**Hand-over after the visit to the tower service contractor**

They repair coatings on steel wind towers with rope crews, and weather stops them half the season. They want a remote-controlled crawler that climbs the outside of the tower and takes off rust and failed paint with a rotary tool. The operator stays on the ground and must see the work. They and their partner firms would take 40 a year.

What they need:
- Towers of 3 to 5.5 m diameter, up to 150 m high, with weld caps up to 3 mm. The paint may be wet or flaking.
- It climbs 150 m in 12 minutes or less, with 60 kg of umbilical and hoses hanging from it. It must stay on the wall if the power fails.
- When it heads up or down, one pass cleans a lane at least 300 mm wide, even on the 3 m tower.
- The tool's pressing force can be set from 30 to 70 N and is held as the wall curves.
- They want to add a paint spray gun later that sweeps the same way.
- Supply is 230 V, 3 kW, through their 14 mm umbilical, which has an aramid strain core. Protection is IP65.
- Ready for transport it measures at most 1.25 × 1.25 × 0.65 m and weighs at most 130 kg.
- It hangs in their two-leg sling, legs 1 m long, which pulls along the wall. Lifting points need the usual factor of 4.
- Two technicians put it on the wall and take it off with a cordless driver.
- It must also take their wire brushes: bore 22.2 mm, 14 to 19 mm wide.

Our works cost should stay under €25,000 each. We are a small machine shop: two fitters build these, and no single die or mould may cost more than €4,000.

**Design reasoning**

## What the tower asks

The pieces add up to about 116 kg, over my budget of 105 kg, so I calculate with 115.6. With 60 kg hanging on, the load is 175.6 × 9.81 = 1.72 kN along the wall. Taking all of it 0.19 m off the wall, which errs high, it peels the upper wheels with 1.72 × 0.19/0.475 = 0.7 kN.

On a 3 m tower, the wall 202 mm from the middle slopes by 202/1,500, or 7.7°. That slope decides the layout.

## Staying on a round wall

| Choice | Option | At the brief's limits | Result |
|---|---|---|---|
| Grip | Suction | 8 kN at 30 kPa needs 0.27 m², leaks on flaking paint, fails with the power | out |
| | Permanent magnets | hold without power | chosen |
| Running gear | Four wheels on a rigid frame | tyres at 112 and 292 mm: the outer ones hang (292² − 112²)/3,000 = 24 mm clear | out |
| | Magnetic tracks | two loops of 1.42 m need 57 magnet pads at 50 mm pitch, half of them idle | out on cost |
| | Two tilting twin-wheel modules, rocking tail | all tyres and castors bear | chosen |
| Coverage | 300 mm roller | its ends stand 150²/3,000 = 7.5 mm off the wall | out |
| | Narrow tool on a cross slide | follows the curve | chosen |

Each module tilts ±12° on a 20 mm pin at the end of a cross beam. Both castors and the rear magnets share one rocker.

The magnets are six equal units, each with two 100 × 50 × 25 blocks under a 25 mm steel yoke. Two units form a shallow vee at each module and at the tail: one faces the wall when climbing, the other when heading round. I estimate 3.2 kN for each front set on a flat wall. Climbing then needs a friction of 1.72/(6.4 − 0.7) = 0.30. Pull and wet grip must be tested. If the tyres slip, 116 kg can fall 150 m, so a safety line from the tower's top must hold the frame, led clear of the sweeping tool. Its anchor and catching load have to be worked out.

Nobody pulls that off by hand. Three M20 jacking screws lift the wheels by about 27 mm: at most 38 turns each, at roughly 8 N m.

## Driving between two wheels

A servo and gearbox in line with the axle would be 252 mm long, but only 130 mm lies between the tyres. So they lie lengthwise and drive the axle through a 3:1 bevel pair.

| Axis | Needs | Has |
|---|---|---|
| Wheel pair | 1,720/2 × 0.15 = 129 N m, about 150 with rolling; steering estimated at 210 to 300 | 1.91 × 180 × 0.875 = 300 N m; gearbox carries about 100 of its rated 110 |
| Cross slide | cutting 4/0.052 = 77 N, plus about 100 N of weight when heading round | 2π × 1.27/0.010 × 0.875 = 700 N |
| Feed | 80 N | 2π × 0.32/0.004 × 0.875 = 440 N |
| Spindle | 2 N m, estimated | sander: 2 N m rated, 4 peak; nothing in hand, so the cutting torque must be measured before the IP65 motor is chosen |

At 300 N m the tyres push 2 kN. At the beam, 203 mm off the wall, that is 406 N m of twist. The 40 mm beam with its 12 mm pin hole has about 9,370 mm³, so 43 MPa. The hole's edge sees about four times the full section's 32 MPa, or 130, against a yield near 500; its fatigue life with the pressed-in pin has to be worked out.

Descending gives back up to 1,720 × 0.26 = 450 W. Losses should leave about 300 W for a 400 W resistor in the open air on the tail. After a descent it can burn the technicians' hands, so it needs a perforated guard, which must reach round the rear jacking screw, 4 mm behind it, and leave the driver a way in. The umbilical's shackle also swings 2 mm over the resistor, so the resistor's place and the guard's shape have to be worked out together.

## Sweeping and pressing

The cross slide travels 651 mm on two size 12 rails. Pressing twists the carriage: 80 N × 0.22/0.048 = 370 N per rail block, rated 3.72 kN. The slide's body has a closed spine against this twist, which also carries its cables.

The feed moves 100 mm. Its nut pushes the tool plate through two springs of 2.5 N/mm, preloaded by 4 mm: 20 N at rest, 80 N after 12 mm. A sensor reads that travel and the feed holds it, so a force is set without a load cell.

A bought 1,200 W angle sander saves us a spindle, its bearings and its motor. It turns two 104 mm rotors at 19 m/s. Their metal segments blunt but keep their diameter, so the tool plate stays 7 mm off a flat wall. A spool on the arbor's end clamps the wire brushes.

A second, undriven carriage is parked at the left for the spray gun, whose bracket, not in the model yet, is to let the driven one tow it.

## Making 40 a year

| Pieces | Material | Process and what it asks |
|---|---|---|
| Cheeks, deck, module plates, rocker | 6061-T6 | laser cut from 6 to 12 mm plate; joined by screws into edges |
| Gear housings, carriages, nose, tool bracket | 6061-T6 | milled; rounded pocket corners |
| Wheels and tyres | 6061-T6, rubber | turned, windows milled; rubber moulded on |
| Axles, hubs, clevises, arbor | 42CrMo4 | turned or milled |
| Eye bolts | 42CrMo4 | one piece, hardened and tempered |
| Cross beam | 7075-T6 | turned |
| Slide base and cover | 6063-T6 | extruded; one section throughout |
| Control box | 5052-H32 | bent and welded; the 6061 lid is milled |
| Yokes; cages and hood; skins | S235; PA12; 304 | milled; printed; cut and bent |

Motors, gearboxes, bevel gears, rails, ball screws, castors, magnets, camera and all electrics but the control board are bought. For 40 a year the two fitters must finish one about every six working days; their hours have to be counted on the first one.

## Hanging it up

The sling pulls across the eye bolts. The worst case is a hook at the top of the eye. With 1 m legs and the load midway between them, each eye takes 861/0.98 = 879 N. But 15 kg of tool 420 mm aside, both taken high, and 60 kg of umbilical 28 mm aside shift the load by (15 × 420 + 60 × 28)/176 = 45 mm. One eye then takes 0.5 + 45/404 = 61% of it, or 1,072 N. A 16 mm shank, 107 mm under the hook, would see 1,072 × 107/402 = 285 MPa, and steel tempered to a yield of 940 MPa would give only 3.3. So the shank is 18 mm thick. The worst spot is then the thread's 18.2 mm core in the nut's mouth, 113 mm under the hook: 1,072 × 113/588 = 206 MPa, which gives 4.6.

## Cables

The umbilical's core hangs on a shackle in the deck, so the gland carries no load. The wheel motors' cables leave through the box's floor and reach the modules in a slack loop behind the pivots. An energy chain of 48 mm radius under the slide serves the carriage. Its thickest cables are 6 mm, so they bend at 8 diameters. The servo drives sit against the box's rear wall with a heat sink outside, which their 60 W warm by 60 × 0.5 = 30 K. Whether the box then needs no fan, even in the sun, has to be worked out and tested.

## Building and servicing

The frame and rocker come first, then the two modules, pinned to the beam. The slides are built on the bench, then screwed and clamped to the nose; mast, camera, box and cables follow. To change an inner tyre, a long key through the outer side plate undoes four M8 screws, and the module is drawn 40 mm outward while it hangs by its eye.

## Check against the brief

| Target | Verdict |
|---|---|
| 3 to 5.5 m towers | tilt met, 12° against 7.7°; grip to be tested |
| 150 m in 12 min with 60 kg | 15.7 m/min gives 9.6 min; to be tested under load |
| Stays on without power | missed as long as the safety line has no anchor; magnets and spring-applied brakes are to be tested |
| 3 mm weld caps | tool plate keeps 7 − (120² − 70²)/3,000 = 3.8 mm; magnets an estimated 4.4 mm; to be tested |
| 300 mm lane | reach met: 265 + 120 = 385 mm on 3 m; what one pass takes off is to be tested |
| 30 to 70 N | met by the springs, 20 to 80 N; control to be tested |
| Spray gun | carriage and mounting holes met; spraying to be tested |
| 230 V, 3 kW, 14 mm umbilical | the gland takes 11 to 15 mm; ratings add up to 2,978 W before motor losses, but the wheels creep or stand while grinding; to be tested |
| IP65 | missed: the sander is not IP65 and must give way to an IP65 motor with angle gear and built-in drive, of the same speed, at least the same torque and at most 1,200 W; box to be tested |
| Size | met: 1,038 × 1,112 × 555 mm with the tool parked left, 1,245 mm wide with it far right |
| 130 kg | met as drawn: about 116 kg, which leaves 14 kg for the anchor, the guard and a heavier motor |
| Lifting factor 4 | the eye bolts reach 4.6 on yield with 61% of the load on one eye, worked out for 1 m legs, so shorter sling legs are not allowed; their threads, the housings and the pivots are to be proof tested |
| On and off by two people | missed as long as the hot resistor has no guard; the handling is to be tested |
| Brushes | 22.1 mm seat met; at 19 mm the spool's nut ends at 111 of the arbor's 112 mm; missed at 14 mm, where spool and nut meet before they grip the brush, so the nut's seat must be 1 mm shorter |
| Ground operator sees the work | pan and tilt camera on a mast; view to be tested |
| €25,000; €4,000 a die or mould | not costed, which must be done before release, dies and tyre mould included; served by cut plates, extruded slide and equal magnet units, but the IP65 motor will cost more than the sander |

Weak spots, the first still open:
- Both tyres of a pair share one axle, so one skids in every turn. This wears rubber and may use all the rated torque, so the skid torque has to be measured under load; above 300 N m, servos and gearboxes must grow.
- Heading round a 3 m tower, the wall lies over 100 mm below the tool, beyond the feed. Girth welds are ground lane by lane with the cross slide.

I have yet to put the safety line's anchor, the IP65 motor, the resistor's guard and the shorter spool nut into the model that follows. All four hold up its release.

design.py (build123d, millimetres) builds the pieces and their assembly, and ends with product, the parts list, where each made piece names the folder of its shop programs. Its other words: bodies: what moves as one, the first standing still; joins: how the copies of a body hold; joints: a tree, each at 0 in the pose drawn; stops: copies that meet at the end of a range; couples: gears, screws, belts and cables; followers: pushed along until they touch; rolls: how it runs on the floor; springs: their two ends; cables: drawn only; order: each copy with the way it comes from, and how far; show: about six seconds of the product at work; along: threaded on before the wire is fixed; carries: the load of its use; yearly: how many are made in a year; spec: the ratings, loads, sizes and flows of such a product; drives: what moves each axis; tools: tool points with their payload; tolerances: datums, sizes and fits that matter, by piece. Part 1 of 6:

FILE: design.py
"""Magnetic crawler that repairs the coating of steel wind turbine towers.

x runs along the cross slide, the robot drives toward -y, and z points away from the wall.
"""

import math
from collections import defaultdict, namedtuple
from contextlib import contextmanager

from build123d import *


X, Y, Z = Vector(1, 0, 0), Vector(0, 1, 0), Vector(0, 0, 1)
SIDES = (-1, 1)

# ---------------------------------------------------------------- screws
SOCKET, BUTTON, SUNK = "ISO4762", "ISO7380", "ISO10642"
PITCH = {3: 0.5, 4: 0.7, 5: 0.8, 6: 1, 8: 1.25, 10: 1.5, 12: 1.75, 14: 2, 16: 2, 20: 2.5}
FINE = 1.5  # pitch of wheel nuts, eye bolts, glands and sockets
CLEARANCE = {3: 3.4, 4: 4.5, 5: 5.5, 6: 6.6, 8: 9}
HEAD = {3: 5.5, 4: 7, 5: 8.5, 6: 10, 8: 13}
BUTTON_HEAD = {3: 5.7, 4: 7.6, 5: 9.5, 6: 10.5, 8: 14}
COUNTERBORE = {3: 6.5, 4: 8, 5: 10, 6: 11, 8: 15}
HEX_KEY = {3: 2.5, 4: 3, 5: 4, 6: 5, 8: 6}
SUNK_HEAD = 2.24  # times the thread
LEAD_IN = 0.4  # at the mouth of every seat
EDGE_BREAK = 0.3  # on cut edges that a hand meets; small pieces are tumbled

# All screws, nuts and set screws go in with medium threadlocker.
# seats: where the heads bear; way: along the shanks; grip: from the seat to the tapped piece
Screws = namedtuple("Screws", "kind size length seats way grip")


def polar(radius, angle):
    return radius * math.cos(math.radians(angle)), radius * math.sin(math.radians(angle))


def pair(value):
    return -value, value


def grid(xs, ys, zs):
    """All points with these coordinates; each is one number or several."""
    xs, ys, zs = (v if isinstance(v, (tuple, list, range)) else (v,) for v in (xs, ys, zs))
    return [(x, y, z) for x in xs for y in ys for z in zs]


def rectangle(a0, a1, b0, b1, radius=0):
    return [(a0, b0, radius), (a1, b0, radius), (a1, b1, radius), (a0, b1, radius)]


def mirrored(half):
    """An outline that is symmetric about its first axis, from its upper half."""
    return [*half, *((a, -b, *r) for a, b, *r in reversed(half) if b)]


def swapped(points):
    return [(b, a, *r) for a, b, *r in points]


# ---------------------------------------------------------------- wheels
WHEEL_D, WHEEL_W = 300, 50
RIM_D, RIM_INSIDE_D, WEB_T, WEB_FILLET = 280, 254, 12, 4
RIM_CHAMFER = 0.5
BOSS_D, BOSS_END = 52, 19  # on the wheel's outer side
WINDOWS, WINDOW = 6, mirrored([(52, 8, 5.5), (107, 24, 5.5)])
WHEEL_PITCH = 180  # between the two wheels of a module
NUT_AF, NUT_T, NUT_THREAD = 50, 10, 24
SET_SCREW = (6, 6)  # locks each wheel nut, pinion and pivot pin
KEY_W, KEY_H, KEY_L, KEY_SUNK, KEY_PROUD = 8, 7, 40, 4, 3.3  # DIN 6885 A, always two and opposite
HUB_BORE, HUB_D, HUB_FLANGE_D, HUB_FLANGE_T = 28, 42, 76, 8  # steel hub: 135 MPa on its keys while a tyre skids
DOWEL, SMALL_DOWEL, DOWEL_PRESS = (10, 16), (4, 12), 0.02
# A pair of dowels is pressed into one piece and slides into the other; each piece has both holes finished in one clamping
DOWEL_PLAY, DOWEL_POSITION = 0.03, 0.02
DRIVE_PINS = [polar(29, 45 + 90 * k) for k in range(4)]  # from the hub's flange into the wheel's web

# ---------------------------------------------------------------- magnets; origin under the middle of a unit's skin
# A unit is two blocks of opposite poles in a cage under a yoke, which carries 1.9 T. A set is two units in a shallow vee at a pair of wheels:
# one faces the wall when the robot heads up or down, the other when it heads round the tower.
# Loaded, the front skins clear a flat wall by 8, and a tower of 3 m by 6 heading up or round it and by 4.4 at the worst heading between.
# A front set pulls 3.2 kN on a flat wall and 3.8 on that tower, the rear set 1.7 and 2.7; a castor carries 1.8 kN at most.
MAGNET, MAGNET_X, MAGNET_PLAY = (50, 100, 25), 28, 0.3
SKIN_T, RAMP_Y, RAMP_L, RAMP_ANGLE = 1, -53, 9, 45
YOKE_W, YOKE_L, YOKE_T, YOKE_FLANGE_T, YOKE_SCREW_Y = 110, 110, 25, 6, 35
YOKE_Z = SKIN_T + MAGNET[2]
YOKE_TOP = YOKE_Z + YOKE_T
PEG_D, PEG_L, PEGS = 4, 4, grid(0, pair(40), YOKE_Z)  # locate the cage
VEE_ANGLE, VEE_GAP = 8.5, 4
FRONT_APEX, REAR_APEX = (24, 9.5), (460, 15)  # y, and height over the wall
LEVEL_UNIT = Pos(0, -VEE_GAP - YOKE_L / 2, 0)
VEE = (LEVEL_UNIT, Rot(VEE_ANGLE, 0, 180) * LEVEL_UNIT)
SKIRT_Z, SKIRT_L = YOKE_Z + YOKE_FLANGE_T + 0.5, YOKE_L + VEE_GAP  # the lower edge of the plates that carry a set
# Three jacking screws lift the wheels by 28, which leaves a sixth of the pull, to set the robot on the wall and to take it off while it hangs in its sling.
# They stand ahead of and behind all magnets, and a driver with a long bit runs them from the robot's back: 38 turns at 8 N m, in greased bronze nuts.
# A front one takes six sevenths of its module's pull, so 200 N at its pad keep the module from tilting; with a third of the robot's weight on top,
# they bend it by 130 MPa. Parked, each is drawn tight against its nut by its collar
JACK_THREAD, JACK_L, JACK_PAD, JACK_COLLAR_T, JACK_SOCKET = 20, 120, (25, 4), 3, (10, 12)
JACK_NUT, JACK_NUT_FLANGE, JACK_NUT_PRESS = (28, 26), (36, 5), 0.04
FRONT_JACK_Y, FRONT_JACK_Z, REAR_JACK_Y, REAR_JACK_Z = -134, 81, 602, 60.5  # z: of the face that the nut's flange bears on
JACK_LUG, JACK_BAR = (40, 26), (52, 36, 20)  # wide, high; wide in the middle and at its ends, high


def vee_edge(height, length):
    """Corners (y, z) of a line that follows a set at this height, from the level unit's end to the raised one's; origin at the apex."""
    rise, run = math.sin(math.radians(VEE_ANGLE)), math.cos(math.radians(VEE_ANGLE))
    return [(-length, height), (-height * rise / (1 + run), height), (length * run - height * rise, length * rise + height * run)]


# ---------------------------------------------------------------- drive module; origin in the middle of its axle
MODULE_X, AXLE_Z = 202, WHEEL_D / 2
HOUSING_W, PLATE_T = 88, 8
MODULE_W = HOUSING_W + 2 * PLATE_T
MODULE_TOP, HOUSING_FRONT, HOUSING_REAR = 88, -88, 100
NOSE_Y, NOSE_R = -120, 78
LUG_Z, LUG_END = FRONT_JACK_Z - AXLE_Z, FRONT_JACK_Y - JACK_LUG[0] / 2
MAGNET_SEAT, SKIRT = ([(FRONT_APEX[0] + y, FRONT_APEX[1] - AXLE_Z + z) for y, z in vee_edge(*edge)] for edge in ((YOKE_TOP, 72), (SKIRT_Z, SKIRT_L)))
HOUSING_OUTLINE = [(HOUSING_REAR, 46), (43, MODULE_TOP), (-43, MODULE_TOP), (HOUSING_FRONT, 28), (HOUSING_FRONT, LUG_Z), (-64, LUG_Z, 11), *MAGNET_SEAT,
                   (HOUSING_REAR, -60)]
HOUSING_RELIEF, RELIEF_Z = rectangle(-24, 24, -38, HOUSING_REAR + 20, 10.5), -76  # a pocket over the magnets, for lightness
LUG_OUTLINE = [(HOUSING_FRONT, 0), (HOUSING_FRONT, LUG_Z + JACK_LUG[1], 11), (LUG_END, LUG_Z + JACK_LUG[1]), (LUG_END, LUG_Z), (HOUSING_FRONT + 1, LUG_Z)]
GEAR_ROOM_D, GEAR_WEB_T, GEAR_WEB_D, GEAR_WEB_Y, GEAR_BOSS_T, GEAR_BOSS_D, PINION_ROOM_D = 144, 26, 52, 18, 34, 86, 56
TOOLING_HOLES = [(-72, -54), (86, -58)]  # hold the housing while it is milled; the side plates close them
SIDE_OUTLINE = [(234, MODULE_TOP), (NOSE_Y, MODULE_TOP, NOSE_R), (NOSE_Y, -30, 10), (*SKIRT[0], 6), SKIRT[1], (*SKIRT[2], 6), (160, -32, 20), (246, -32, 6),
                (246, 81)]
SIDE_WINDOW = [(102, 55, 8), (152, 55, 8), (152, -12, 8), (126, -64, 8), (102, -64, 8)]
CARRIER_D, CARRIER_T, CARRIER_SPIGOT, CARRIER_BOSS_D, CARRIER_BOSS_H = 172, 5, 14, 76, 19  # bearing cover
CARRIER_RING, CARRIER_GROOVE = (140, 2), (9.3, 12)  # O-ring, and its groove under the flange
PLANET_RING, RING_SQUEEZE = (73, 1.5), 0.2  # O-ring under the gearbox
CARRIER_HOLES = [polar(79, 30 + 60 * k) for k in range(6)]
AXLE_BEARING = (30, 62, 16)  # 6206-2RS C3
AXLE_SHIM, END_PLAY = (50, 62, 1), 0.1  # DIN 988, picked to measure: one sets the crown wheel's mesh, the other the axle's end play
AXLE_SEAL, SEAL_X = (HUB_D, 55, 7), 70.5  # DIN 3760 AS
BEARING_X, AXLE_END, AXLE_COLLAR_D = 46, 138, 38
HUB_X, NUT_X = BEARING_X + AXLE_BEARING[2], WHEEL_PITCH / 2 + BOSS_END
GEAR_MODULE, PINION_TEETH, CROWN_TEETH, GEAR_FACE = 3, 15, 45, 22
# The pinion is one piece with the journal at its nose. That runs in a needle bearing HK2016, which takes three quarters of the tooth force
# off the gearbox: 4.2 kN, which bend the journal by 70 MPa
NEEDLE_BEARING, NEEDLE_Y, JOURNAL_FILLET, PINION_SHIM = (20, 26, 16), 26.5, 1.5, (20, 28, 0.5)
NEEDLE_PRESS = 0.04  # R7, as a drawn cup needs in aluminium
PLANET_RATIO, PLANET_L, PLANET_FLANGE, PLANET_SPIGOT, PLANET_SHAFT, PLANET_HOLES = 60, 100, 86, 73, 20, 34.8
SERVO_W, SERVO_L, WHEEL_SERVO_L, SERVO_CAP, SERVO_SEAM, SERVO_FLANGE, SERVO_SPIGOT, SERVO_SHAFT = 60, 140, 152, 38, 1.5, 8, 50, 14
SERVO_HOLES = polar(35, 45)[0]  # 60 servo flange: four holes on a circle of 70
TUBE_Y, TUBE_L, TUBE_H, TUBE_TOP, TUBE_WALL, TUBE_END_T = 216, 140, 100, 37, 4, 8
TUBE_MITRE = 20  # its front end leans back from the spacer
TUBE_GLAND_Z = -38
TUBE_HOLES = [(238, -22), (222, -22)]
TUBE_OUTER_HOLE, TUBE_INNER_HOLE = (238, 28), (238, 18)  # the inner one lies under the clevis; one tube serves both modules
COVER_T = 2
COVER_PATH = [(NOSE_Y - 1, -30), (NOSE_Y - 1, MODULE_TOP + 1, NOSE_R), (236, MODULE_TOP + 1, 4), (355, 60, 4), (355, TUBE_TOP + 0.5)]
COVER_PLAN = swapped(mirrored([(NOSE_Y - 5, MODULE_W / 2), (244, MODULE_W / 2), (288, 38), (348, 31), (360, 31)]))
COVER_HOLES_Y = (70, 149, 227)
MOUNT_HOLES = grid(pair(33), pair(35), MODULE_TOP)  # M10, for accessories
SIDE_PIN_HOLE = (33, 20)  # 6, for accessories; from the pivot
# The sling pulls across the eye bolts, in any direction. So each is one piece of quenched and tempered steel, with a plain shank where it bends.
EYE_SHANK, EYE_Z, EYE_R, EYE_WIRE, EYE_TURN = 18, 199, 30, 14, 27
EYE_NECK_Z, EYE_NECK_R = EYE_Z - EYE_R - 3, 3  # the middle of the shank's round end, and its fillet to the ring
EYE_NUT_AF, EYE_NUT_H, EYE_NUT_FLANGE, EYE_NUT_RIM, EYE_NUT_CONE = 30, 20, 42.8, 3, 5.5  # DIN 6923 M20
# The thread's core is thicker than the shank, and the thread ends inside the nut
EYE_THREAD, EYE_TIP, EYE_THREAD_END = 20, MODULE_TOP - 30, MODULE_TOP + COVER_T + EYE_NUT_H - 1
EYE_BLEND_L, EYE_BLEND_R = 4, 10  # from the thread to the shank
EYE_TAP_L, EYE_WEB_Z = 33, 44  # the web of the gear housing reaches down round this thread

# ---------------------------------------------------------------- tilt pivots
PIVOT_X, BEAM_Y, BEAM_Z, TILT = 117, 204, 203, 12
BEAM_D, BEAM_END_D, BEAM_SHOULDER, BEAM_NOSE, BEAM_FLAT = 40, 52, 88.5, 21, 21
BEAM_SPANNER, BEAM_TAP_X = (38, 16), 95  # across its flats, and their length; M6, for accessories
PIN_D, BUSH = 20, (20, 23, 16.5, 30, 1.5)
CLEVIS_BACK = MODULE_X - MODULE_W / 2 - PIVOT_X
CLEVIS_BASE_T, CLEVIS_W, CLEVIS_H, LUG_R = 9, 80, 56, 20
CLEVIS_FLOOR = CLEVIS_BACK - CLEVIS_BASE_T
PAD_W, PAD_T, PAD_GROOVE = 16, 3, (19, 2.2)  # the pad cushions the last two degrees; then a flat of the beam lies on the steel beside it
LUG_Y = BEAM_FLAT + BUSH[4] + 0.1
PIN_LOCK_Y = 31  # a set screw in one lug keeps the pin from turning
# A spacer of H section joins both plates of a module behind the clevis, so that they bend as one box
SPACER_W, SPACER_WEB_T, SPACER_FLANGES_T, SPACER_DOWEL = 48, 14, (9, 12), (6, 16)  # flanges: at the pivot plate, at the side plate
SPACER_X = (CLEVIS_BACK + PLATE_T, CLEVIS_BACK + PLATE_T + HOUSING_W)
SPACER_GAP_X = (SPACER_X[0] + SPACER_FLANGES_T[0], SPACER_X[1] - SPACER_FLANGES_T[1])
SPACER_SCREWS = Screws(BUTTON, 6, 20, grid(SPACER_X[1] + PLATE_T, 0, pair(22)), -X, PLATE_T)
SPACER_DOWELS = grid(SPACER_X[1], pair(16), 0)  # take 3 kN of shear while the robot steers
# The clevis screws stay in the spacer, and a long key reaches them through the side plate. To change an inner tyre they are undone, and the module,
# hanging by its eye bolt, is drawn 40 outward on the slack of its cable; pivot pin and box stay as they are.
CLEVIS_SCREWS = Screws(SOCKET, 8, 25, grid(SPACER_GAP_X[0], pair(16), pair(15)), -X, SPACER_GAP_X[0] - CLEVIS_BACK)
CLEVIS_DOWELS = grid(CLEVIS_BACK, pair(PIN_LOCK_Y), 5)  # even without friction they take the module's 450 N m at 90 MPa
CIRCLIP = (19, 1.2)  # DIN 471 20 x 1.2: groove and thickness

# ---------------------------------------------------------------- frame
CHEEK_X, CHEEK_T, CHEEK_TOP, DECK_Z, WAIST_Z, TAIL_Z, TAIL_Y = 56, 12, 213, 188, 138, 126, 560
CHEEK_MID = CHEEK_X + CHEEK_T / 2
COLLAR_X, COLLAR_W, COLLAR_R, COLLAR_TOP, COLLAR_GAP, SADDLE_SEAT = 68, 40, 36, 30, 0.5, 170
HEEL_Y, HEEL_Z = [REAR_JACK_Y + y for y in pair(JACK_BAR[1] / 2)], REAR_JACK_Z + JACK_BAR[2]
# Each cheek ends in a heel, which reaches under the resistor and stands on the jack bar
CHEEK_HEEL = [(522, TAIL_Z, 4), (545, 98, 20), (HEEL_Y[0], HEEL_Z), (HEEL_Y[1], HEEL_Z), (HEEL_Y[1], HEEL_Z + 18, 6), (HEEL_Y[0], TAIL_Z - 4, 20),
              (TAIL_Y, TAIL_Z - 4, 4)]
CHEEK_FRONT = [(-42, CHEEK_TOP, 6), (-90, 181, 6), (-90, 160)]
CHEEK_OUTLINE = [(BEAM_Y - COLLAR_R - 2, CHEEK_TOP), *CHEEK_FRONT[:2], (-90, 168, 4), (-70, 168, 10), (-40, 184, 20), (0, 188, 40), (103, 176, 20),
                 (165, WAIST_Z, 20), (225, TAIL_Z, 20), *CHEEK_HEEL, (TAIL_Y, DECK_Z), (BEAM_Y + COLLAR_R + 2, DECK_Z),
                 (BEAM_Y + COLLAR_R + 2, SADDLE_SEAT, 1), (BEAM_Y - COLLAR_R - 2, SADDLE_SEAT, 1)]
CHEEK_WINDOW, CHEEK_HOLE = rectangle(280, 425, 142, 172, 10), (150, 171)
JACK_BAR_SCREWS = Screws(SOCKET, 6, 30, grid(pair(CHEEK_MID), [REAR_JACK_Y + y for y in pair(10)], REAR_JACK_Z), Z, JACK_BAR[2])
SADDLE_SCREWS = Screws(SOCKET, 8, 25, grid(-CHEEK_T, (-24, 0, 24), 158 - BEAM_Z), X, CHEEK_T)
CAP_SCREWS = Screws(SOCKET, 6, 20, grid(pair(10), pair(25), 9), -Z, 9 + COLLAR_GAP)
BEAM_PIN_D, BEAM_PIN_L, BEAM_PIN_FOOT = 12, 60, -31  # through cap and beam into the saddle; it takes the module's 450 N m
TIE_D, TIE_AF, TIE_FLAT_L, TIES = 16, 14, 26, [(-31, 201), (116, 201)]
ARM_W, ARM_TOP, NOSE_PLATE_Y, NOSE_PLATE_T, NOSE_PLATE_W, NOSE_WEB_T = 20, 228, -148, 20, 140, 7.8
ARM_OUTLINE = [(8, CHEEK_TOP), (8, ARM_TOP), (-42, ARM_TOP), (-88, 197, 7), (-122, 197, 7), (-143, ARM_TOP), (NOSE_PLATE_Y, ARM_TOP), (NOSE_PLATE_Y, 156),
               (-135, 156), (-82, 172), (-54, 182, 14), (-43, CHEEK_TOP, 5)]
ARM_TOP_SCREWS = Screws(SOCKET, 6, 20, grid(CHEEK_MID, (0, -20), ARM_TOP - 6.5), -Z, ARM_TOP - 6.5 - CHEEK_TOP)
ARM_SIDE_SCREWS = Screws(SUNK, 6, 20, [(CHEEK_X + CHEEK_T - ARM_W, y, z) for y, z in ((-59, 191), (-77, 181))], X, ARM_W - CHEEK_T)
NOSE_SCREWS = Screws(SUNK, 6, 20, grid(pair(58), NOSE_PLATE_Y - NOSE_WEB_T, (168, 200)), Y, NOSE_WEB_T)
DECK_T, DECK_END = 6, 584
DECK_OUTLINE = swapped(mirrored([(248, 68, 4), (292, 68, 4), (292, 94, 6), (504, 112, 6), (504, 68, 4), (DECK_END, 68, 6)]))
# The umbilical hangs by its strain core on a shackle in the deck's end
SHACKLE_D, SHACKLE_JAW, SHACKLE_L, SHACKLE_EAR, SHACKLE_PLAY = 6, 12, 24, (12, 7), 0.5  # length: inside, from the pin; ear: diameter, thickness
SHACKLE_AT, CORE_D, FORK_Y = Vector(28, DECK_END - 12, DECK_Z + DECK_T / 2), 4, 740
DECK_SCREWS = Screws(SUNK, 6, 20, grid(pair(CHEEK_MID), (268, 520), DECK_Z + DECK_T), -Z, DECK_T)

# ---------------------------------------------------------------- tail; castors and rear magnets rock together, so both castors bear on a curved wall
CASTOR_X, CASTOR_Y, CASTOR_D, CASTOR_W, CASTOR_H, CASTOR_TRAIL, CASTOR_PLATE, CASTOR_HOLES = 134, 475, 75, 40, 100, 30, (100, 85), (80, 60)
CASTOR_SCREWS = Screws(SOCKET, 8, 16, grid([s * CASTOR_X + x for s in SIDES for x in pair(CASTOR_HOLES[1] / 2)],
                                           [CASTOR_Y + y for y in pair(CASTOR_HOLES[0] / 2)], CASTOR_H - 4), Z, 4)
ROCKER_T, ROCKER_Z, ROCKER_WAIST, ROCKER_BLOCK_W, TAIL_WEB_T = 12, 138, 86, 44, 12
ROCKER_TOP, ROCKER_FLAT = CASTOR_H + ROCKER_T, CLEVIS_W / 2 - TAIL_WEB_T - BUSH[4] - 0.1
ROCK = math.degrees(math.asin((ROCKER_Z - ROCKER_TOP) / math.hypot(CHEEK_X + CHEEK_T, ROCKER_Z - TAIL_Z))
                    - math.atan2(ROCKER_Z - TAIL_Z, CHEEK_X + CHEEK_T))  # 12 degrees, until the rocker meets a cheek
TAIL_WEBS_Y = [CASTOR_Y + y for y in pair((CLEVIS_W - TAIL_WEB_T) / 2)]
TAIL_WEB_OUTLINE = swapped(mirrored([(166, CHEEK_X), (TAIL_Z, CHEEK_X), (ROCKER_Z - LUG_R, LUG_R, 20)]))
TAIL_SCREWS = Screws(SUNK, 6, 25, grid(CHEEK_X + CHEEK_T, TAIL_WEBS_Y, (136, 158)), -X, CHEEK_T)
ROCKER_BLOCK_SCREWS = Screws(SUNK, 6, 20, grid(pair(15), [CASTOR_Y + y for y in pair(17)], CASTOR_H), Z, ROCKER_T)
KEEL_SCREWS = Screws(SOCKET, 5, 25, grid(pair((MODULE_W - PLATE_T) / 2), [CASTOR_Y + y for y in (-22, 0, 22)], ROCKER_TOP), -Z, ROCKER_T)
KEEL_FOOT = [(REAR_APEX[0] - y, REAR_APEX[1] + z) for y, z in vee_edge(SKIRT_Z, YOKE_L - 5)]
KEEL_OUTLINE = [(*KEEL_FOOT[0], 3), KEEL_FOOT[1], (*KEEL_FOOT[2], 3), (KEEL_FOOT[2][0], KEEL_FOOT[2][1] + 18, 3), (CASTOR_Y - ROCKER_WAIST / 2, CASTOR_H),
                (CASTOR_Y + ROCKER_WAIST / 2, CASTOR_H), (KEEL_FOOT[0][0], KEEL_FOOT[0][1] + 18, 3)]
# Coming down with its load, the robot gives back 300 W. A resistor across the cheeks' ends burns them in the open air.
RESISTOR, RESISTOR_X, RESISTOR_Z, RESISTOR_FLANGE = (240, 28, 38), 25, (TAIL_Z + DECK_Z) / 2, (60, 2.5)
RESISTOR_SCREWS = Screws(SOCKET, 4, 12, grid(pair(CHEEK_MID), TAIL_Y + RESISTOR_FLANGE[1], [RESISTOR_Z + z for z in pair(24.5)]), -Y, RESISTOR_FLANGE[1])

# ---------------------------------------------------------------- mast and camera
MAST_Y, MAST_D, MAST_TOP, MAST_FOOT = 30, 11, 538.5, CHEEK_TOP + 7
MAST_X = CHEEK_X - 1.5  # clear of the inner tyre at full tilt
MAST_MID = MAST_X + CHEEK_T / 2
MAST_OUTLINE = [(12, CHEEK_TOP), (105, CHEEK_TOP), (105, MAST_FOOT), (89, MAST_FOOT), (89, 291), (MAST_Y + MAST_D, 364), (MAST_Y + MAST_D, MAST_TOP),
                (MAST_Y, MAST_TOP), (MAST_Y, MAST_FOOT), (12, MAST_FOOT)]
MAST_WINDOW = [(MAST_Y + MAST_D, MAST_FOOT, 1), (79, MAST_FOOT, 1), (79, 288, 1), (MAST_Y + MAST_D, 346, 1)]
MAST_SCREWS = Screws(SUNK, 5, 20, grid(MAST_MID, (20, 50, 97), MAST_FOOT), -Z, MAST_FOOT - CHEEK_TOP)
MAST_HOLES_Z = (243, 273, 303)
CAMERA_PLATE, CAMERA_CORNER, CAMERA_PLATE_T, CAMERA_ARM = 130, 16, 12, 6
CAMERA_X, CAMERA_Y, CAMERA_Z = MAST_X + CAMERA_PLATE / 2, -19, 490
CAMERA_ARM_H, CAMERA_ARMS_Z = 9, (450, 534)
CAMERA_SCREWS = Screws(SOCKET, 4, 20, grid(pair(32), CAMERA_PLATE_T, pair(32)), -Y, CAMERA_PLATE_T)
DOME_R, DOME_Y = 54.5, 61

# ---------------------------------------------------------------- control box; origin under the middle of its floor
BOX_Y, BOX_Z = 398, DECK_Z + DECK_T
BOX, BOX_T, BOX_R, LID, LID_T = (310, 220, 144), 3, 4, (304, 212, 24.5), 3
FLANGE, FLANGE_OPENING, FLANGE_T, LID_FLANGE_T, LID_PLATE_T = (338, 244), (296, 204), 4, 4.5, 1.5
GASKET, GASKET_W, GASKET_T, GASKET_ROOM = (314, 222), 8, 2, 1.6  # squeezed by a fifth when the flanges meet
LID_Z = BOX[2] + FLANGE_T + LID_FLANGE_T
LID_SCREWS = Screws(BUTTON, 4, 10, grid(range(-110, 111, 55), pair(115), LID_Z) + grid(pair(162), (-87, 4, 62, 115), LID_Z), -Z, LID_FLANGE_T)
POST_D, POST_H, POST_X, POSTS_Y, BAR_T = 11, 39, 163, (-116, -58), 4
POST_SCREWS = Screws(SUNK, 4, 12, grid(pair(POST_X), POSTS_Y, LID_Z - LID_FLANGE_T), Z, LID_FLANGE_T)
BAR_SCREWS = Screws(SUNK, 4, 12, grid(pair(POST_X), POSTS_Y, LID_Z + POST_H + BAR_T), -Z, BAR_T)
PLUG_D, PLUG_Z = 10, LID_Z + 11
PLUGS = [(p, -Y) for p in grid((-132, -29, 29, 132), -LID[1] / 2, PLUG_Z)] + [((s * LID[0] / 2, -78, PLUG_Z), X * s) for s in SIDES]
WALL_PLATE_T = 4
LARGE_SOCKETS, SMALL_SOCKET, LARGE_THREAD, SMALL_THREAD = [(-47, 105), (-1, 105)], (-1, 71), 24, 16
SOCKET_PLATE = [(-74, 123, 6), (21, 123, 6), (21, 54, 6), (-74, 54, 6)]
SOCKET_PLATE_TAPS = [(-BOX[0] / 2 - WALL_PLATE_T, y + a, z + b) for (y, z), half in (*((p, 13) for p in LARGE_SOCKETS), (SMALL_SOCKET, 10))
                     for a in pair(half) for b in pair(half)]  # M3, for sockets with a square flange; the wall closes them
WALL_SOCKETS = [(-1, 72, 79), (-1, -62, 39), (1, -62, 62)]  # side, y, z
FRONT_PLATE, FRONT_PLATE_AT = (92, 32), (-77, 115)
FRONT_TAPS = grid((-68, -36), -BOX[1] / 2 - WALL_PLATE_T, (106, 122))
VENT_PLATE, VENT_AT = (42, 30), (-98, 115)
VENT_TAPS = grid((-113, -83), -BOX[1] / 2 - 2 * WALL_PLATE_T, (105, 125))
# Inside the box, and on its rear wall and floor
TRAY, TRAY_T, TRAY_WINDOW = (294, 202), 5, [(x, y, 8) for x, y in ((-20, -32), (135, -32), (135, 82), (-20, 82))]
TRAY_TOP = BOX_T + TRAY_T
BONDED_SEAL = (6, 11, 1)
BOX_SCREWS = Screws(BUTTON, 6, 10, [(x, y, BOX_T + BONDED_SEAL[2]) for x, y in ((-72, -35), (72, -46), (-80, 96.5), (CHEEK_MID, 96.5))], -Z,
                    BOX_T + BONDED_SEAL[2])  # the last one is reached between the drives
GLAND_THREAD, GLANDS = 16, grid((-39, -13, 13, 39), (-90, -62), 0)
SHARED_GLANDS = [p for p in GLANDS[::2] if p[0] != 13]  # several leads pass through each
GLAND_WINDOW = (104, 58, -76)  # width, depth, y
MAINS_THREAD, MAINS_X, MAINS_Z, UMBILICAL_D = 25, -46, 30, 14
# A split clamp keeps the slack end of the umbilical from working on the gland: its screws draw three ribs into the sheath, and the halves stay apart.
CLAMP_Y, CLAMP_W, CLAMP_L, CLAMP_H, CLAMP_GAP, CLAMP_RIB = 567, 40, 30, 44, 1, (13, 4)  # rib: bore, width
CLAMP_SCREWS = Screws(SOCKET, 6, 50, grid((MAINS_X - 13, MAINS_X + 13), CLAMP_Y, BOX_Z + CLAMP_H), -Z, CLAMP_H)
STOP_AT, RESISTOR_GLAND = (-95, BOX[1] / 2, 108), (-125, BOX[1] / 2, 62)
RING_T, RING_L, EARTH_WASHER, LID_BOSS = 0.8, 12, (4.1, 7.6, 0.9), (-60, 94)
BOX_EARTH, LID_EARTH = Pos(-64, 86, TRAY_TOP), Pos(*LID_BOSS, BOX[2] + FLANGE_T + GASKET_ROOM) * Rot(180, 0, 90)
EARTH_SCREW = Screws(SOCKET, 4, 6, [(0, 0, RING_T + EARTH_WASHER[2])], -Z, RING_T + EARTH_WASHER[2])
Unit = namedtuple("Unit", "size spots")  # an electrical unit with a foot at each end along y
FOOT_T, FOOT_L = 2, 10
UNITS = {"Power supply": Unit((82, 30, 99), [(96, -76)]),
         "Contactor": Unit((45, 50, 58), [(-52, -4)]), "Breaker": Unit((18, 56, 70), [(-90, 0)]), "Tool relay": Unit((42, 40, 24), [(-124, 10)]),
         "Terminal block": Unit((44, 20, 22), [(-52, 56)]), "Modem": Unit((36, 36, 26), [(-126, 72)]), "Inclinometer": Unit((20, 24, 14), [(-92, 62)])}
# Two twin drives lie with their cold plates on the rear wall, and are screwed through it to a heat sink: their 60 W warm it by 30 K.
DRIVE, DRIVES_X, DRIVE_Z = (70, 100, 95), (18, 106), 73
SINK_W, SINK_H, SINK_BASE, SINK_DEPTH, FINS, FIN_T = 172, 130, 8, 40, 18, 1.6
SINK_X = sum(DRIVES_X) / 2
DRIVE_HOLES = [(x, z) for x in pair(24) for z in pair(40)]
# Each screw is sealed twice: by a bonded seal under its head, and by an O-ring between sink and wall. Both faces of the wall get heat paste.
DRIVE_SEAL, SINK_RING = (4, 7, 1), (6, 1.5)
SINK_RING_ROOM = SINK_RING[1] * (1 - RING_SQUEEZE)
DRIVE_SCREWS = Screws(SOCKET, 4, 20, [(middle + x, BOX[1] / 2 + SINK_BASE + DRIVE_SEAL[2], DRIVE_Z + z) for middle in DRIVES_X for x, z in DRIVE_HOLES], -Y,
                      DRIVE_SEAL[2] + SINK_BASE + BOX_T)
DRIVE_EARTH = Vector(-18, DRIVE[1] / 2, 58)  # the earth screw in a drive's top: along the wall, up, and from the wall
DRIVE_EARTHS = [Pos(x + DRIVE_EARTH.X, BOX[1] / 2 - BOX_T - DRIVE_EARTH.Z, DRIVE_Z + DRIVE_EARTH.Y) * Rot(0, 0, 180) for x in DRIVES_X]
BOARD, BOARD_T, BOARD_AT, BOARD_RISE = (90, 60), 1.6, (-101, -70), 10
BOARD_HOLES = grid(pair(41), pair(26), 0)
BOARD_PLUGS = {"supply": (28, -24), "limits": (2, -24), "stop": (3, -4), "brakes": (23, 24), "relays": (3, 24), "bus": (-12, 24), "modem": (-27, 24),
               "ready": (40.5, 11), "float": (-36, 12)}

# ---------------------------------------------------------------- linear guides
RAIL_W, RAIL_H, RAIL_SINK, GUIDE_H, BLOCK_W, BLOCK_L, BLOCK_HOLES = 12, 8, 4.5, 13, 27, 45.4, 10
RAIL_PITCH = 25

# ---------------------------------------------------------------- cross slide; origin on the axis of its screw, over the robot's middle
CROSS_Y, CROSS_Z = -199, 190
BASE_X, BASE_REAR, BASE_FLOOR, BASE_FRONT, BASE_HALF, BASE_WALL = (-455, 413), 31, 25, -5, 42, 3
GROOVE = (27.5, 24.5, 1.5)  # from, to, deep
# A closed spine behind the floor takes the twist of the tool's force, 0.7 at the end of the stroke, and is the duct of the slide's own cables
SPINE_REAR, SPINE_HALF, DUCT_REAR, DUCT_HALF, DUCT_MOUTH, SWITCH_WAY = 43, 30, 40, 20, (44, 36, 8.5), 22
RIDGE_H = 1  # is left between the milled seats of the rails, which bear against it
BASE_SECTION = mirrored([(SPINE_REAR, SPINE_HALF), (BASE_REAR, SPINE_HALF), (BASE_REAR, BASE_HALF), (GROOVE[0], BASE_HALF), (GROOVE[0], BASE_HALF - GROOVE[2]),
                         (GROOVE[1], BASE_HALF - GROOVE[2]), (GROOVE[1], BASE_HALF), (BASE_FRONT, BASE_HALF), (BASE_FRONT, BASE_HALF - BASE_WALL),
                         (BASE_FLOOR - RIDGE_H, BASE_HALF - BASE_WALL)])
DUCT_SECTION = mirrored([(DUCT_REAR, DUCT_HALF), (BASE_REAR, DUCT_HALF)])
END_T, END_STEP, SHELL_FRONT = 15, 7, -32
SHELL_OUTSIDE = [(-17, 45), (-25, 45), (SHELL_FRONT - 2, 23)]
SHELL_SECTION = mirrored([(SHELL_FRONT, 22.6), (-23.6, 43), (-17, 43), *SHELL_OUTSIDE])
END_OUTLINE = mirrored([(BASE_REAR, BASE_HALF), (-24, BASE_HALF), (SHELL_FRONT, 22)])
CROSS_RAIL_Z, CROSS_RAIL_X, CROSS_RAIL_L = 24, 10, 802
RAIL_SEAT = (CROSS_RAIL_Z - RAIL_W / 2, BASE_HALF - BASE_WALL - 1)  # from, to
CROSS_RAIL_HOLES = [s * RAIL_PITCH * (0.5 + k) for s in SIDES for k in range(CROSS_RAIL_L // RAIL_PITCH // 2)]
CROSS_RAIL_SCREWS = Screws(SOCKET, 3, 10, grid([CROSS_RAIL_X + x for x in CROSS_RAIL_HOLES], BASE_FLOOR - RAIL_H + RAIL_SINK, pair(CROSS_RAIL_Z)), Y,
                           RAIL_H - RAIL_SINK)
CLAMP_OFFSET, HUB_SCREW_AT = 3, 5.5  # a clamping hub's screw: outside its bore, and from its end
BallScrew = namedtuple("BallScrew", "d lead length nut_d nut_l flange flats circle bolt angles bearing drive floating coupling")
CROSS_SHOULDER, CROSS_NUT_X, RETAINER_T = -396, -61, 4
CROSS_SHIM, FEED_SHIM = (20, 28, 0.5), (19, 26, 0.5)  # DIN 988, under each screw's fixed bearings, picked to measure so that the retainer nips them
CROSS_SCREW = BallScrew(16, 10, BASE_X[1] - CROSS_SHOULDER, 28, 47, 48, 40, 38, 5, (0, 180, 45, 135), (12, 28, 8), 10, (10, 26, 8), (30, 34))
MOTOR_X = BASE_X[0] - END_T
CROSS_MOTOR_SCREWS = Screws(SOCKET, 5, 20, grid(MOTOR_X - SERVO_FLANGE, pair(SERVO_HOLES), pair(SERVO_HOLES)), X, SERVO_FLANGE)
MOTOR_PLATE_SCREWS = Screws(SOCKET, 4, 25, grid(MOTOR_X, pair(13), pair(34)), X, END_T)
BLOCK_SCREWS = Screws(SUNK, 5, 16, grid((-428, -408), BASE_REAR, pair(28)), -Y, BASE_REAR - BASE_FLOOR)
CROSS_RETAINER_SCREWS = Screws(SUNK, 4, 12, grid(CROSS_SHOULDER + RETAINER_T, 0, pair(19.5)), -X, RETAINER_T)
END_SCREWS = Screws(SOCKET, 3, 25, grid(BASE_X[1] + END_T, (BASE_REAR + BASE_FLOOR) / 2, (-33, 0, 33)), -X, END_T)
END_DOWELS, MOTOR_DOWELS = grid(BASE_X[1], 36.5, pair(25)), [(BASE_X[0], 14 * s, 25 * s) for s in SIDES]
SHELL_SCREWS = Screws(BUTTON, 3, 8, grid((MOTOR_X + END_T / 2, BASE_X[1] + END_STEP / 2), SHELL_FRONT - 2, 0), Y, 2)
BASE_SCREWS = Screws(SOCKET, 5, 25, grid(pair(32), BASE_REAR + NOSE_PLATE_T, pair(36)), -Y, NOSE_PLATE_T)
TOE_L, TOE_H, TOE_Y, TOE_REAR, TOE_GROOVE = 28, 8, 36, 42.5, (1.5, 0.5)
TOE_SCREWS = Screws(SUNK, 5, 16, grid(pair(56), TOE_Y, BASE_HALF + TOE_H), -Z, TOE_H)
WING_Z, WING_T, BRIDGE, BODY_HALF, BODY_FRONT = 46, 8, (-7, -15), 37, -20
BLOCK_TOP = BASE_FLOOR - GUIDE_H
CARRIAGE_L, WING_FRONT = 48, -38
CARRIAGE_SCREWS = Screws(SOCKET, 3, 30, grid(pair(BLOCK_HOLES), BLOCK_TOP - 27, [s * CROSS_RAIL_Z + z for s in SIDES for z in pair(BLOCK_HOLES)]), Y, 27)
# The second carriage has no drive and is parked. The spray gun is an option: its bracket bolts to these wings and to the adaptor's left edge,
# so that the driven carriage tows it once the two parking screws are out.
SPARE_X, SPARE_L, SPARE_BODY, SPARE_BLOCK_X, SPARE_FRONT = -346, 110, (-46, -2), -21, -37
BUMPER = (20, 28, 12)  # round the screw, between the second carriage and the ball nut
SPARE_HOLES_X = (-49, -34, 0, 34, 49)
PARK_SCREWS = Screws(SOCKET, 4, 55, grid(SPARE_X + SPARE_BODY[1], 0, pair(28.5)), -X, SPARE_X + SPARE_BODY[1] - CROSS_SHOULDER)
BUFFER_T, SWITCH_THREAD = 3, 8
CROSS_SWITCHES_X = (-330, -295, 317)  # left limit, home, right limit; they sense the steel flange of the ball nut at 1 mm
HANGER_T, HANGER_W, HANGER_BOTTOM, HANGERS_X = 4, 21, -135, (81, 193)
HANGER_SCREWS = Screws(BUTTON, 4, 10, grid(pair(5.5), BASE_REAR + HANGER_T, -35.5), -Y, HANGER_T)
FEED_X = 255
NUT_FLANGE_T = 10
CROSS_RANGE = (SPARE_X + SPARE_BODY[1] + BUMPER[2] + NUT_FLANGE_T - CROSS_NUT_X - FEED_X, BASE_X[1] - BUFFER_T - CARRIAGE_L / 2 - FEED_X)
# An energy chain under the slide carries all cables to the carriage; on the wall its fixed run leans on the two hangers, 21 ahead of the tyres
CHAIN_W, CHAIN_H, CHAIN_INSIDE, CHAIN_R, CHAIN_PITCH, CHAIN_LINKS, CHAIN_END_L = 32, 17, (25, 11), 48, 20, 26, 20
CHAIN_FLOOR = (CHAIN_H - CHAIN_INSIDE[1]) // 2
CHAIN_Y, CHAIN_PAD = BASE_FRONT + 0.5 + CHAIN_W / 2, 4
CHAIN_RUNS = (-BASE_HALF - CHAIN_PAD - CHAIN_H / 2, -BASE_HALF - CHAIN_PAD - CHAIN_H / 2 - 2 * CHAIN_R)  # z of the fixed and of the moving run
CHAIN_ENDS_X = (HANGERS_X[0], FEED_X)
CHAIN_BEND_X = (CHAIN_LINKS * CHAIN_PITCH - math.pi * CHAIN_R + sum(CHAIN_ENDS_X) + CHAIN_END_L) / 2
CHAIN_ARM_W, CHAIN_ARM_T = 24, 3

# ---------------------------------------------------------------- feed slide; origin on the wall under the axis of its screw
FEED_Y, FEED_STROKE = -278, 100
FEED_DOWN = 45  # of the stroke: at the end of the lane a tower of 3 m lies 40 under a flat wall
BACK_W, BACK_Y, BACK_T, BACK_Z, ADAPTOR_T, ADAPTOR_W, ADAPTOR_Z = 114.5, 16, 10, (86, 436), 15, 64, (113, 267)
BACK_REAR = BACK_Y + BACK_T
WING_SCREWS = Screws(SUNK, 5, 25, grid(pair(16), BACK_REAR, [CROSS_Z + z for z in pair(WING_Z + WING_T / 2)]), Y, ADAPTOR_T)
FEED_RAIL_X, FEED_RAIL_Z, FEED_RAIL_L, FEED_RAIL_HOLES = 33, 185, 170, (-75, -25, 25, 75)
FEED_RAIL_SCREWS = Screws(SOCKET, 3, 10, grid(pair(FEED_RAIL_X), BACK_Y - RAIL_H + RAIL_SINK, [FEED_RAIL_Z + z for z in FEED_RAIL_HOLES]), Y,
                          RAIL_H - RAIL_SINK)
FOOT_PLATE_T, FEED_HALF, WALL_T, WALL_FRONT = 12, 54, 5, -7
WALL_GROOVES, WALL_GROOVE = (-1, 7), (2, 0.6)  # their y; wide, deep
RISER_T, RISER_L, RISER_X = 12, 60, (18, 48.5)
RISER_Z = BACK_Z[0] + FOOT_PLATE_T
RISER_AT = RISER_Z + FEED_DOWN + RISER_L / 2

WALL_Z, STOP_T, STOP_W = (RISER_Z + RISER_L + 2, RISER_Z + RISER_L + FEED_STROKE), 8, 12
FEED_SHOULDER, FEED_BLOCK_H, FEED_BLOCK_HALF, FEED_BLOCK_FRONT, FEED_PLATE_T = 320, 57, 28, -22, 8
FEED_SCREW = BallScrew(12, 4, FEED_SHOULDER - RISER_Z, 24, 30, 40, 30, 32, 4, (45, 135, 225, 315), (10, 26, 8), 8, (6, 13, 5), (20, 28))
FEED_MOTOR_Z = FEED_SHOULDER + FEED_BLOCK_H + FEED_PLATE_T
SMALL_SERVO_W, SMALL_SERVO_L, SMALL_SERVO_SPIGOT, SMALL_SERVO_SHAFT = 40, 120, 30, 8
ADAPTOR_SCREWS = Screws(SOCKET, 5, 25, grid(pair(18), BACK_REAR + ADAPTOR_T, (ADAPTOR_Z[0] + 9, ADAPTOR_Z[1] - 9)), -Y, ADAPTOR_T)
ARM_SCREWS = Screws(BUTTON, 4, 10, grid(pair(6), BACK_REAR + ADAPTOR_T + CHAIN_ARM_T, ADAPTOR_Z[0] + 9), -Y, CHAIN_ARM_T)
TOW_TAPS = grid(-ADAPTOR_W / 2, BACK_REAR + ADAPTOR_T / 2, [CROSS_Z + z for z in pair(30)])  # M5, for the spray gun's bracket
FOOT_SCREWS = Screws(SOCKET, 4, 20, grid(pair(22), BACK_REAR, BACK_Z[0] + FOOT_PLATE_T / 2), -Y, BACK_T)
WALL_SCREWS = Screws(SUNK, 3, 16, grid(pair(FEED_HALF - WALL_T / 2), BACK_REAR, (WALL_Z[0] + 12, WALL_Z[1] - 12)), -Y, BACK_T)
STOP_SCREWS = Screws(SUNK, 4, 20, grid(pair(FEED_HALF - STOP_W / 2), BACK_REAR, WALL_Z[1] + STOP_T / 2), -Y, BACK_T)
FEED_BLOCK_SCREWS = Screws(SOCKET, 5, 20, grid(pair(21), BACK_REAR, (FEED_SHOULDER + 22, FEED_SHOULDER + 36)), -Y, BACK_T)
FEED_RETAINER_SCREWS = Screws(SUNK, 4, 12, grid(pair(20), -4, FEED_SHOULDER - RETAINER_T), Z, RETAINER_T)
FEED_PLATE_SCREWS = Screws(SUNK, 4, 16, grid(pair(21.5), -2, FEED_MOTOR_Z), -Z, FEED_PLATE_T)
FEED_MOTOR_SCREWS = Screws(SOCKET, 4, 12, [(*polar(23, a), FEED_MOTOR_Z + 5) for a in (45, 225)], -Z, 5)  # 40 servo flange: two holes on a circle of 46
TOOL_PLATE_W, TOOL_PLATE_T, TOOL_PLATE_Z = 105, 10, (8, 165)
TONGUE_W, TONGUE_TOP = 96, 196  # the tool plate behind the guard
TOOL_PLATE_REAR = BACK_Y - GUIDE_H - RISER_T
TOOL_PLATE_FRONT = TOOL_PLATE_REAR - TOOL_PLATE_T
RISER_SCREWS = Screws(SOCKET, 3, 25, grid([s * FEED_RAIL_X + x for s in SIDES for x in pair(BLOCK_HOLES)], TOOL_PLATE_FRONT,
                                          [RISER_AT + z for z in pair(BLOCK_HOLES)]), Y, TOOL_PLATE_T + RISER_T)
# The tool floats: the nut block pushes the tool plate through two springs, from 20 N at rest to 80 N at 12. A sensor reads that travel, and the feed
# holds it, so the force is set and the tool follows the wall. Two shoulder screws lift the tool off
FLOAT, FLOAT_Y, FLOAT_X = 14, -14.5, 33
SPRING_WIRE, SPRING_D, SPRING_COILS, SPRING_FREE, SPRING_L = 1.2, 10.5, 9, 34, 30
SHOULDER_D, SHOULDER_L, SHOULDER_THREAD, SHOULDER_TIP, SHOULDER_HEAD = 6, 60, 5, 9.5, (10, 4.5)  # ISO 7379
NUT_BLOCK_Z = TONGUE_TOP + FLOAT
FEED_NUT_Z = NUT_BLOCK_Z + FEED_SCREW.nut_l
SPRING_SEATS = grid(pair(FLOAT_X), FLOAT_Y, NUT_BLOCK_Z - SPRING_L)
SENSOR, SENSOR_EARS, PLUNGER_D, PLUNGER_L = (11, 9, 42), (26, 2, 10), 3, 24
SENSOR_Y, SENSOR_Z = TOOL_PLATE_FRONT - SENSOR[1] / 2, TONGUE_TOP - 1 - SENSOR[2] / 2
SENSOR_SCREWS = Screws(SOCKET, 3, 8, grid(pair(9.5), TOOL_PLATE_FRONT - SENSOR_EARS[1], SENSOR_Z), Y, SENSOR_EARS[1])
FEED_SWITCHES_Z = (200, 278, 300)  # lower limit, home, upper limit; they too sense the nut's flange
GUARD_T, GUARD_R, GUARD_FRONT, GUARD_Z = 1.5, 11, -42, (133, 250)
GUARD_SIDE = [(GUARD_FRONT - 1, GUARD_Z[0]), (TOOL_PLATE_FRONT, GUARD_Z[0]), (TOOL_PLATE_FRONT, 108), (TOOL_PLATE_REAR, 108), (TOOL_PLATE_REAR, 146),
              (TOOL_PLATE_FRONT - 2, 168), (TOOL_PLATE_FRONT - 2, GUARD_Z[1]), (GUARD_FRONT - 1, GUARD_Z[1])]
GUARD_HOLES_Z = (113, 128)
HOOD_HALF, HOOD_TOP_HALF, HOOD_Y, HOOD_Z, HOOD_R, HOOD_T = 60, 36, (-57, 25), (274, 443, 532), 17, 2.5
HOOD_HOLES_Z = (327, 377, 428)
HOOD_SLOT = (-11, 9, 40)  # y, width, height
APRON_HALF, APRON_Y, APRON_Z = 47, -33, (200, 312)  # reaches down behind the guard and keeps grit off the screw
HOOD_SLOPE = math.degrees(math.atan2(HOOD_HALF - HOOD_TOP_HALF, HOOD_Z[2] - HOOD_Z[1]))
CLIP_W, CLIP_T, CLIP_Y, CLIP_PATH = 10, 1.5, 15, [(19, 0.75), (76, 0.75, 2), (76, 10)]  # cable clip, along the hood's slope
CLIP_HOLES, CLIP_SCREW_L, CLIP_BOSS = (27, 60), 9.5, (8, 9)

# ---------------------------------------------------------------- tool head; origin on the spindle's axis at the tool plate, x along the grinder
TOOL_Z, TOOL_SLANT = 53, 20
GRINDER_Y, GRINDER_D, GRINDER_L, GRINDER_HEAD, GRINDER_COLLAR = -35, 60, 225, 26, 44
BRACKET_L, BRACKET_HALF, BRACKET_LEFT = 67.5, 34.5, -32
BRACKET_TAPS = [(BRACKET_LEFT, y, z) for y, z in ((-14, 20), (-14, -2), (-52, 20))]  # M4, for accessories
BRACKET_MID = (GRINDER_HEAD + BRACKET_HALF) / 2
BRACKET_SCREWS = Screws(SUNK, 5, 20, grid((-6, 28), TOOL_PLATE_T, pair(BRACKET_MID)), -Y, TOOL_PLATE_T)
GRINDER_SCREWS = [Screws(SUNK, 8, 20, [(8, GRINDER_Y, s * BRACKET_HALF)], Z * -s, BRACKET_HALF - GRINDER_HEAD) for s in SIDES]  # the grinder's M8 handle threads
SHROUD_T, SHROUD_END, SHROUD_REAR, SHROUD_DEEP, SHROUD_STEP = 2, 249, 27, -43, 80
SHROUD_TOP = BRACKET_HALF + SHROUD_T
SHROUD_FRONT = -BRACKET_L - SHROUD_T
SHROUD_SCREWS = Screws(BUTTON, 4, 8, grid(pair(17), (-12, -47), SHROUD_TOP), -Z, SHROUD_T)
FENDER_T, FENDER_PIN, FENDER_PIN_D, FENDER_PIN_L = 4, polar(57.5, 195), 8, 56
FENDER_SCREWS = Screws(BUTTON, 3, 12, grid(BRACKET_LEFT + 3.75, SHROUD_FRONT - FENDER_T, pair(20)), Y, FENDER_T + SHROUD_T)
SPINDLE_Y, SPINDLE_THREAD, SPINDLE_L, SPINDLE_COLLAR, REGISTER_L = -75, 14, 16, 24, 2.5  # angle grinder spindle M14; the arbor is centred on its collar
ROTOR_D, ROTOR_HUB_D, ROTOR_W, ROTOR_BORE = 104, 54, 23, 28
LOBES, LOBE_ANGLE, LOBE_ROOT_ANGLE, LOBE_TURN = 3, 80, 56, 81  # metal segments with one layer of grit on the rim: they go blunt, but keep their diameter
ARBOR_BACK, ARBOR_COLLAR, ARBOR_THREAD, SPOOL_THREAD, SPOOL_AT, ARBOR_L = 6, (46, 41), 16, 12, 83, 112
DISC_D, DISC_T = 55, 3
# The spool and its nut clamp a wire brush with a bore of 22.2, 14 to 19 wide. Each has two flats for a spanner
SPOOL_SEAT, SPOOL_FLANGE_T, SPOOL_STEP, SPOOL_L, SPOOL_NUT_L = 22.1, 4, (32, 1), 11, 12
SPOOL_FLANGE, SPOOL_NUT_FLANGE = (40, 36), (32, 30)  # diameter, across the flats

# ================================================================ features
# length: of the thread; sink: diameter of a 90 degree countersink; fit: reamed or bored; flat: with a flat floor
Bore = namedtuple("Bore", "at way d depth through thread pitch length sink fit flat", defaults=(True, 0, 0, 0, 0, False, False))
LAST_DRILLED = {}  # the last piece as it was before its holes, and these holes; the machines' programs start from them


def place(origin, way=Z, x_dir=None):
    """A place whose z axis points that way."""
    return Plane(origin, x_dir=x_dir, z_dir=way).location


def face_of(points):
    """A face through corners (a, b) or (a, b, radius)."""
    corners = [Vector(*p[:2]) for p in points]
    runs = []
    for k, (point, corner) in enumerate(zip(points, corners)):
        radius = point[2] if len(point) > 2 else 0
        back, on = (corners[k - 1] - corner).normalized(), (corners[(k + 1) % len(corners)] - corner).normalized()
        half = math.radians(back.get_angle(on)) / 2
        middle = corner + (back + on).normalized() * (radius / math.sin(half) - radius) if radius else None
        runs.append((corner + back * (radius / math.tan(half)), middle, corner + on * (radius / math.tan(half))))
    edges = []
    for (start, middle, end), (following, _, _) in zip(runs, runs[1:] + runs[:1]):
        edges += [Edge.make_three_point_arc(start, middle, end)] if middle is not None else []
        edges += [Edge.make_line(end, following)] if (following - end).length > 1e-6 else []
    face = Face(Wire(edges))
    return face if face.normal_at().Z > 0 else -face


def outline(points, mode=Mode.ADD):
    add(face_of(points), mode=mode)


def strip(path, thickness):
    """The corners of a bent strip's section, from its middle line; a corner's third number is the inner radius of its bend."""
    ways = [(Vector(*b[:2]) - Vector(*a[:2])).normalized() for a, b in zip(path, path[1:])]
    sides = {1: [], -1: []}
    for point, before, after in zip(path, ways[:1] + ways, ways + ways[-1:]):
        across = Z.cross(before + after) / (1 + before.dot(after))
        for side, corners in sides.items():
            corner = Vector(*point[:2]) + across * side * thickness / 2
            outer = before.cross(after).Z * side < 0
            corners.append((corner.X, corner.Y, point[2] + thickness * outer if len(point) > 2 else 0))
    return sides[1] + sides[-1][::-1]


def block(xs, ys, zs, mode=Mode.ADD):
    with Locations(tuple(sum(span) / 2 for span in (xs, ys, zs))):
        Box(*(abs(b - a) for a, b in (xs, ys, zs)), mode=mode)


def turn(profile, mode=Mode.ADD):
    """Revolves corners (radius, z) about the z axis."""
    revolve(Plane.XZ * face_of(profile), Axis.Z, mode=mode)


def stepped(start, *steps):
    """The corners of a shaft from its steps (diameter, to z)."""
    ends = [start, *(z for _, z in steps)]
    return [(0, start), *((d / 2, z) for (d, _), a, b in zip(steps, ends, ends[1:]) for z in (a, b)), (0, ends[-1])]


def ring(inside, outside, z0, z1, mode=Mode.ADD):
    turn(rectangle(inside / 2, outside / 2, z0, z1), mode)


def hexagon(across, z0, z1, mode=Mode.ADD):
    extrude(Plane.XY.offset(z0) * face_of([polar(across / math.sqrt(3), 60 * k) for k in range(6)]), z1 - z0, dir=Z, mode=mode)


def bore_solid(hole):
    r, end = hole.d / 2, hole.depth + 0.2 * hole.through
    mouth = hole.thread / 2 or r
    wall = [(hole.sink / 2, -0.2), (hole.sink / 2, 0), (mouth, hole.sink / 2 - mouth)] if hole.sink else [(mouth, -0.2 * hole.through)]
    wall += [(mouth, hole.length), (r, hole.length), (r, end)] if hole.thread and not hole.through else [(mouth, end)]
    tip = end if hole.through or hole.flat else end + 0.6 * r
    return Solid.revolve(Plane.XZ * face_of([(0, wall[0][1]), *wall, (0, tip)]), 360, Axis.Z).moved(place(hole.at, hole.way))


def drill(*rows):
    """The holes of a piece, its last feature."""
    builder, holes = BuildPart._get_context(), [hole for row in rows for hole in row]
    LAST_DRILLED.update(blank=builder.part, holes=holes)
    for row in rows:
        add([bore_solid(hole) for hole in row], mode=Mode.SUBTRACT)


def holes(points, way, d, depth, **how):
    return [Bore(Vector(p), way, d, depth, **how) for p in points]


def seat(points, way, d, depth, through=False):
    """Bored to H7, for a bearing, bush, pin or spigot."""
    return holes(points, way, d, depth, through=through, sink=d + 2 * LEAD_IN, fit=True, flat=not through)


def recess(points, way, d, depth):
    return holes(points, way, d, depth, through=False, flat=True)


def tap(points, way, size, length, through=False, pitch=None):
    pitch = pitch or PITCH[size]
    return holes(points, way, round((size - pitch) * 20) / 20, length + 2 * pitch * (not through), through=through, thread=size, pitch=pitch, length=length)


def shifted(screws, distance):
    return [Vector(p) + screws.way * distance for p in screws.seats]


def passing(screws, start=0, thick=None, sunk_by=0):
    """Clearance holes, with their countersinks or counterbores, in the piece that begins at start under the heads."""
    sink = round(SUNK_HEAD * screws.size + 0.05, 1) if screws.kind == SUNK and not start else 0
    through = holes(shifted(screws, start), screws.way, CLEARANCE[screws.size], thick or screws.grip - start, sink=sink)
    return through + (recess(shifted(screws, -sunk_by), screws.way, COUNTERBORE[screws.size], sunk_by) if sunk_by else [])


def holding(screws, through=0):
    """The tapped holes of these screws; through: the thickness, where they go right through."""
    length = through or math.ceil(screws.length - screws.grip + 1.5 * PITCH[screws.size])
    return tap(shifted(screws, screws.grip), screws.way, screws.size, length, bool(through))


def moved(screws, location):
    """The same screws, seen from another origin."""
    return screws._replace(seats=[(location * Pos(p)).position for p in screws.seats], way=(Rot(*location.orientation) * Pos(screws.way)).position)


def across(screws):
    """The same screws on the other side of the robot."""
    return screws._replace(seats=[(-p[0], p[1], p[2]) for p in map(tuple, screws.seats)], way=Vector(-screws.way.X, screws.way.Y, screws.way.Z))


def only(screws, side):
    return screws._replace(seats=[p for p in screws.seats if p[0] * side > 0])


def key_slots(diameter, z):
    """Two opposite DIN 6885 keyways in a shaft along z."""
    slot = face_of(rectangle(*pair(KEY_W / 2), z - KEY_L / 2, z + KEY_L / 2, KEY_W / 2))
    for s in SIDES:
        extrude(Plane.YZ.offset(s * (diameter / 2 - KEY_SUNK)) * slot, 2 * KEY_SUNK, dir=X * s, mode=Mode.SUBTRACT)


def key_grooves(diameter, z0, z1):
    block(pair(diameter / 2 + KEY_PROUD), pair(KEY_W / 2), (z0, z1), Mode.SUBTRACT)


def flats(across_flats, z0, z1):
    """For a spanner, on a round piece along z."""
    for s in SIDES:
        block(pair(across_flats), (s * across_flats / 2, s * across_flats), (z0, z1), Mode.SUBTRACT)
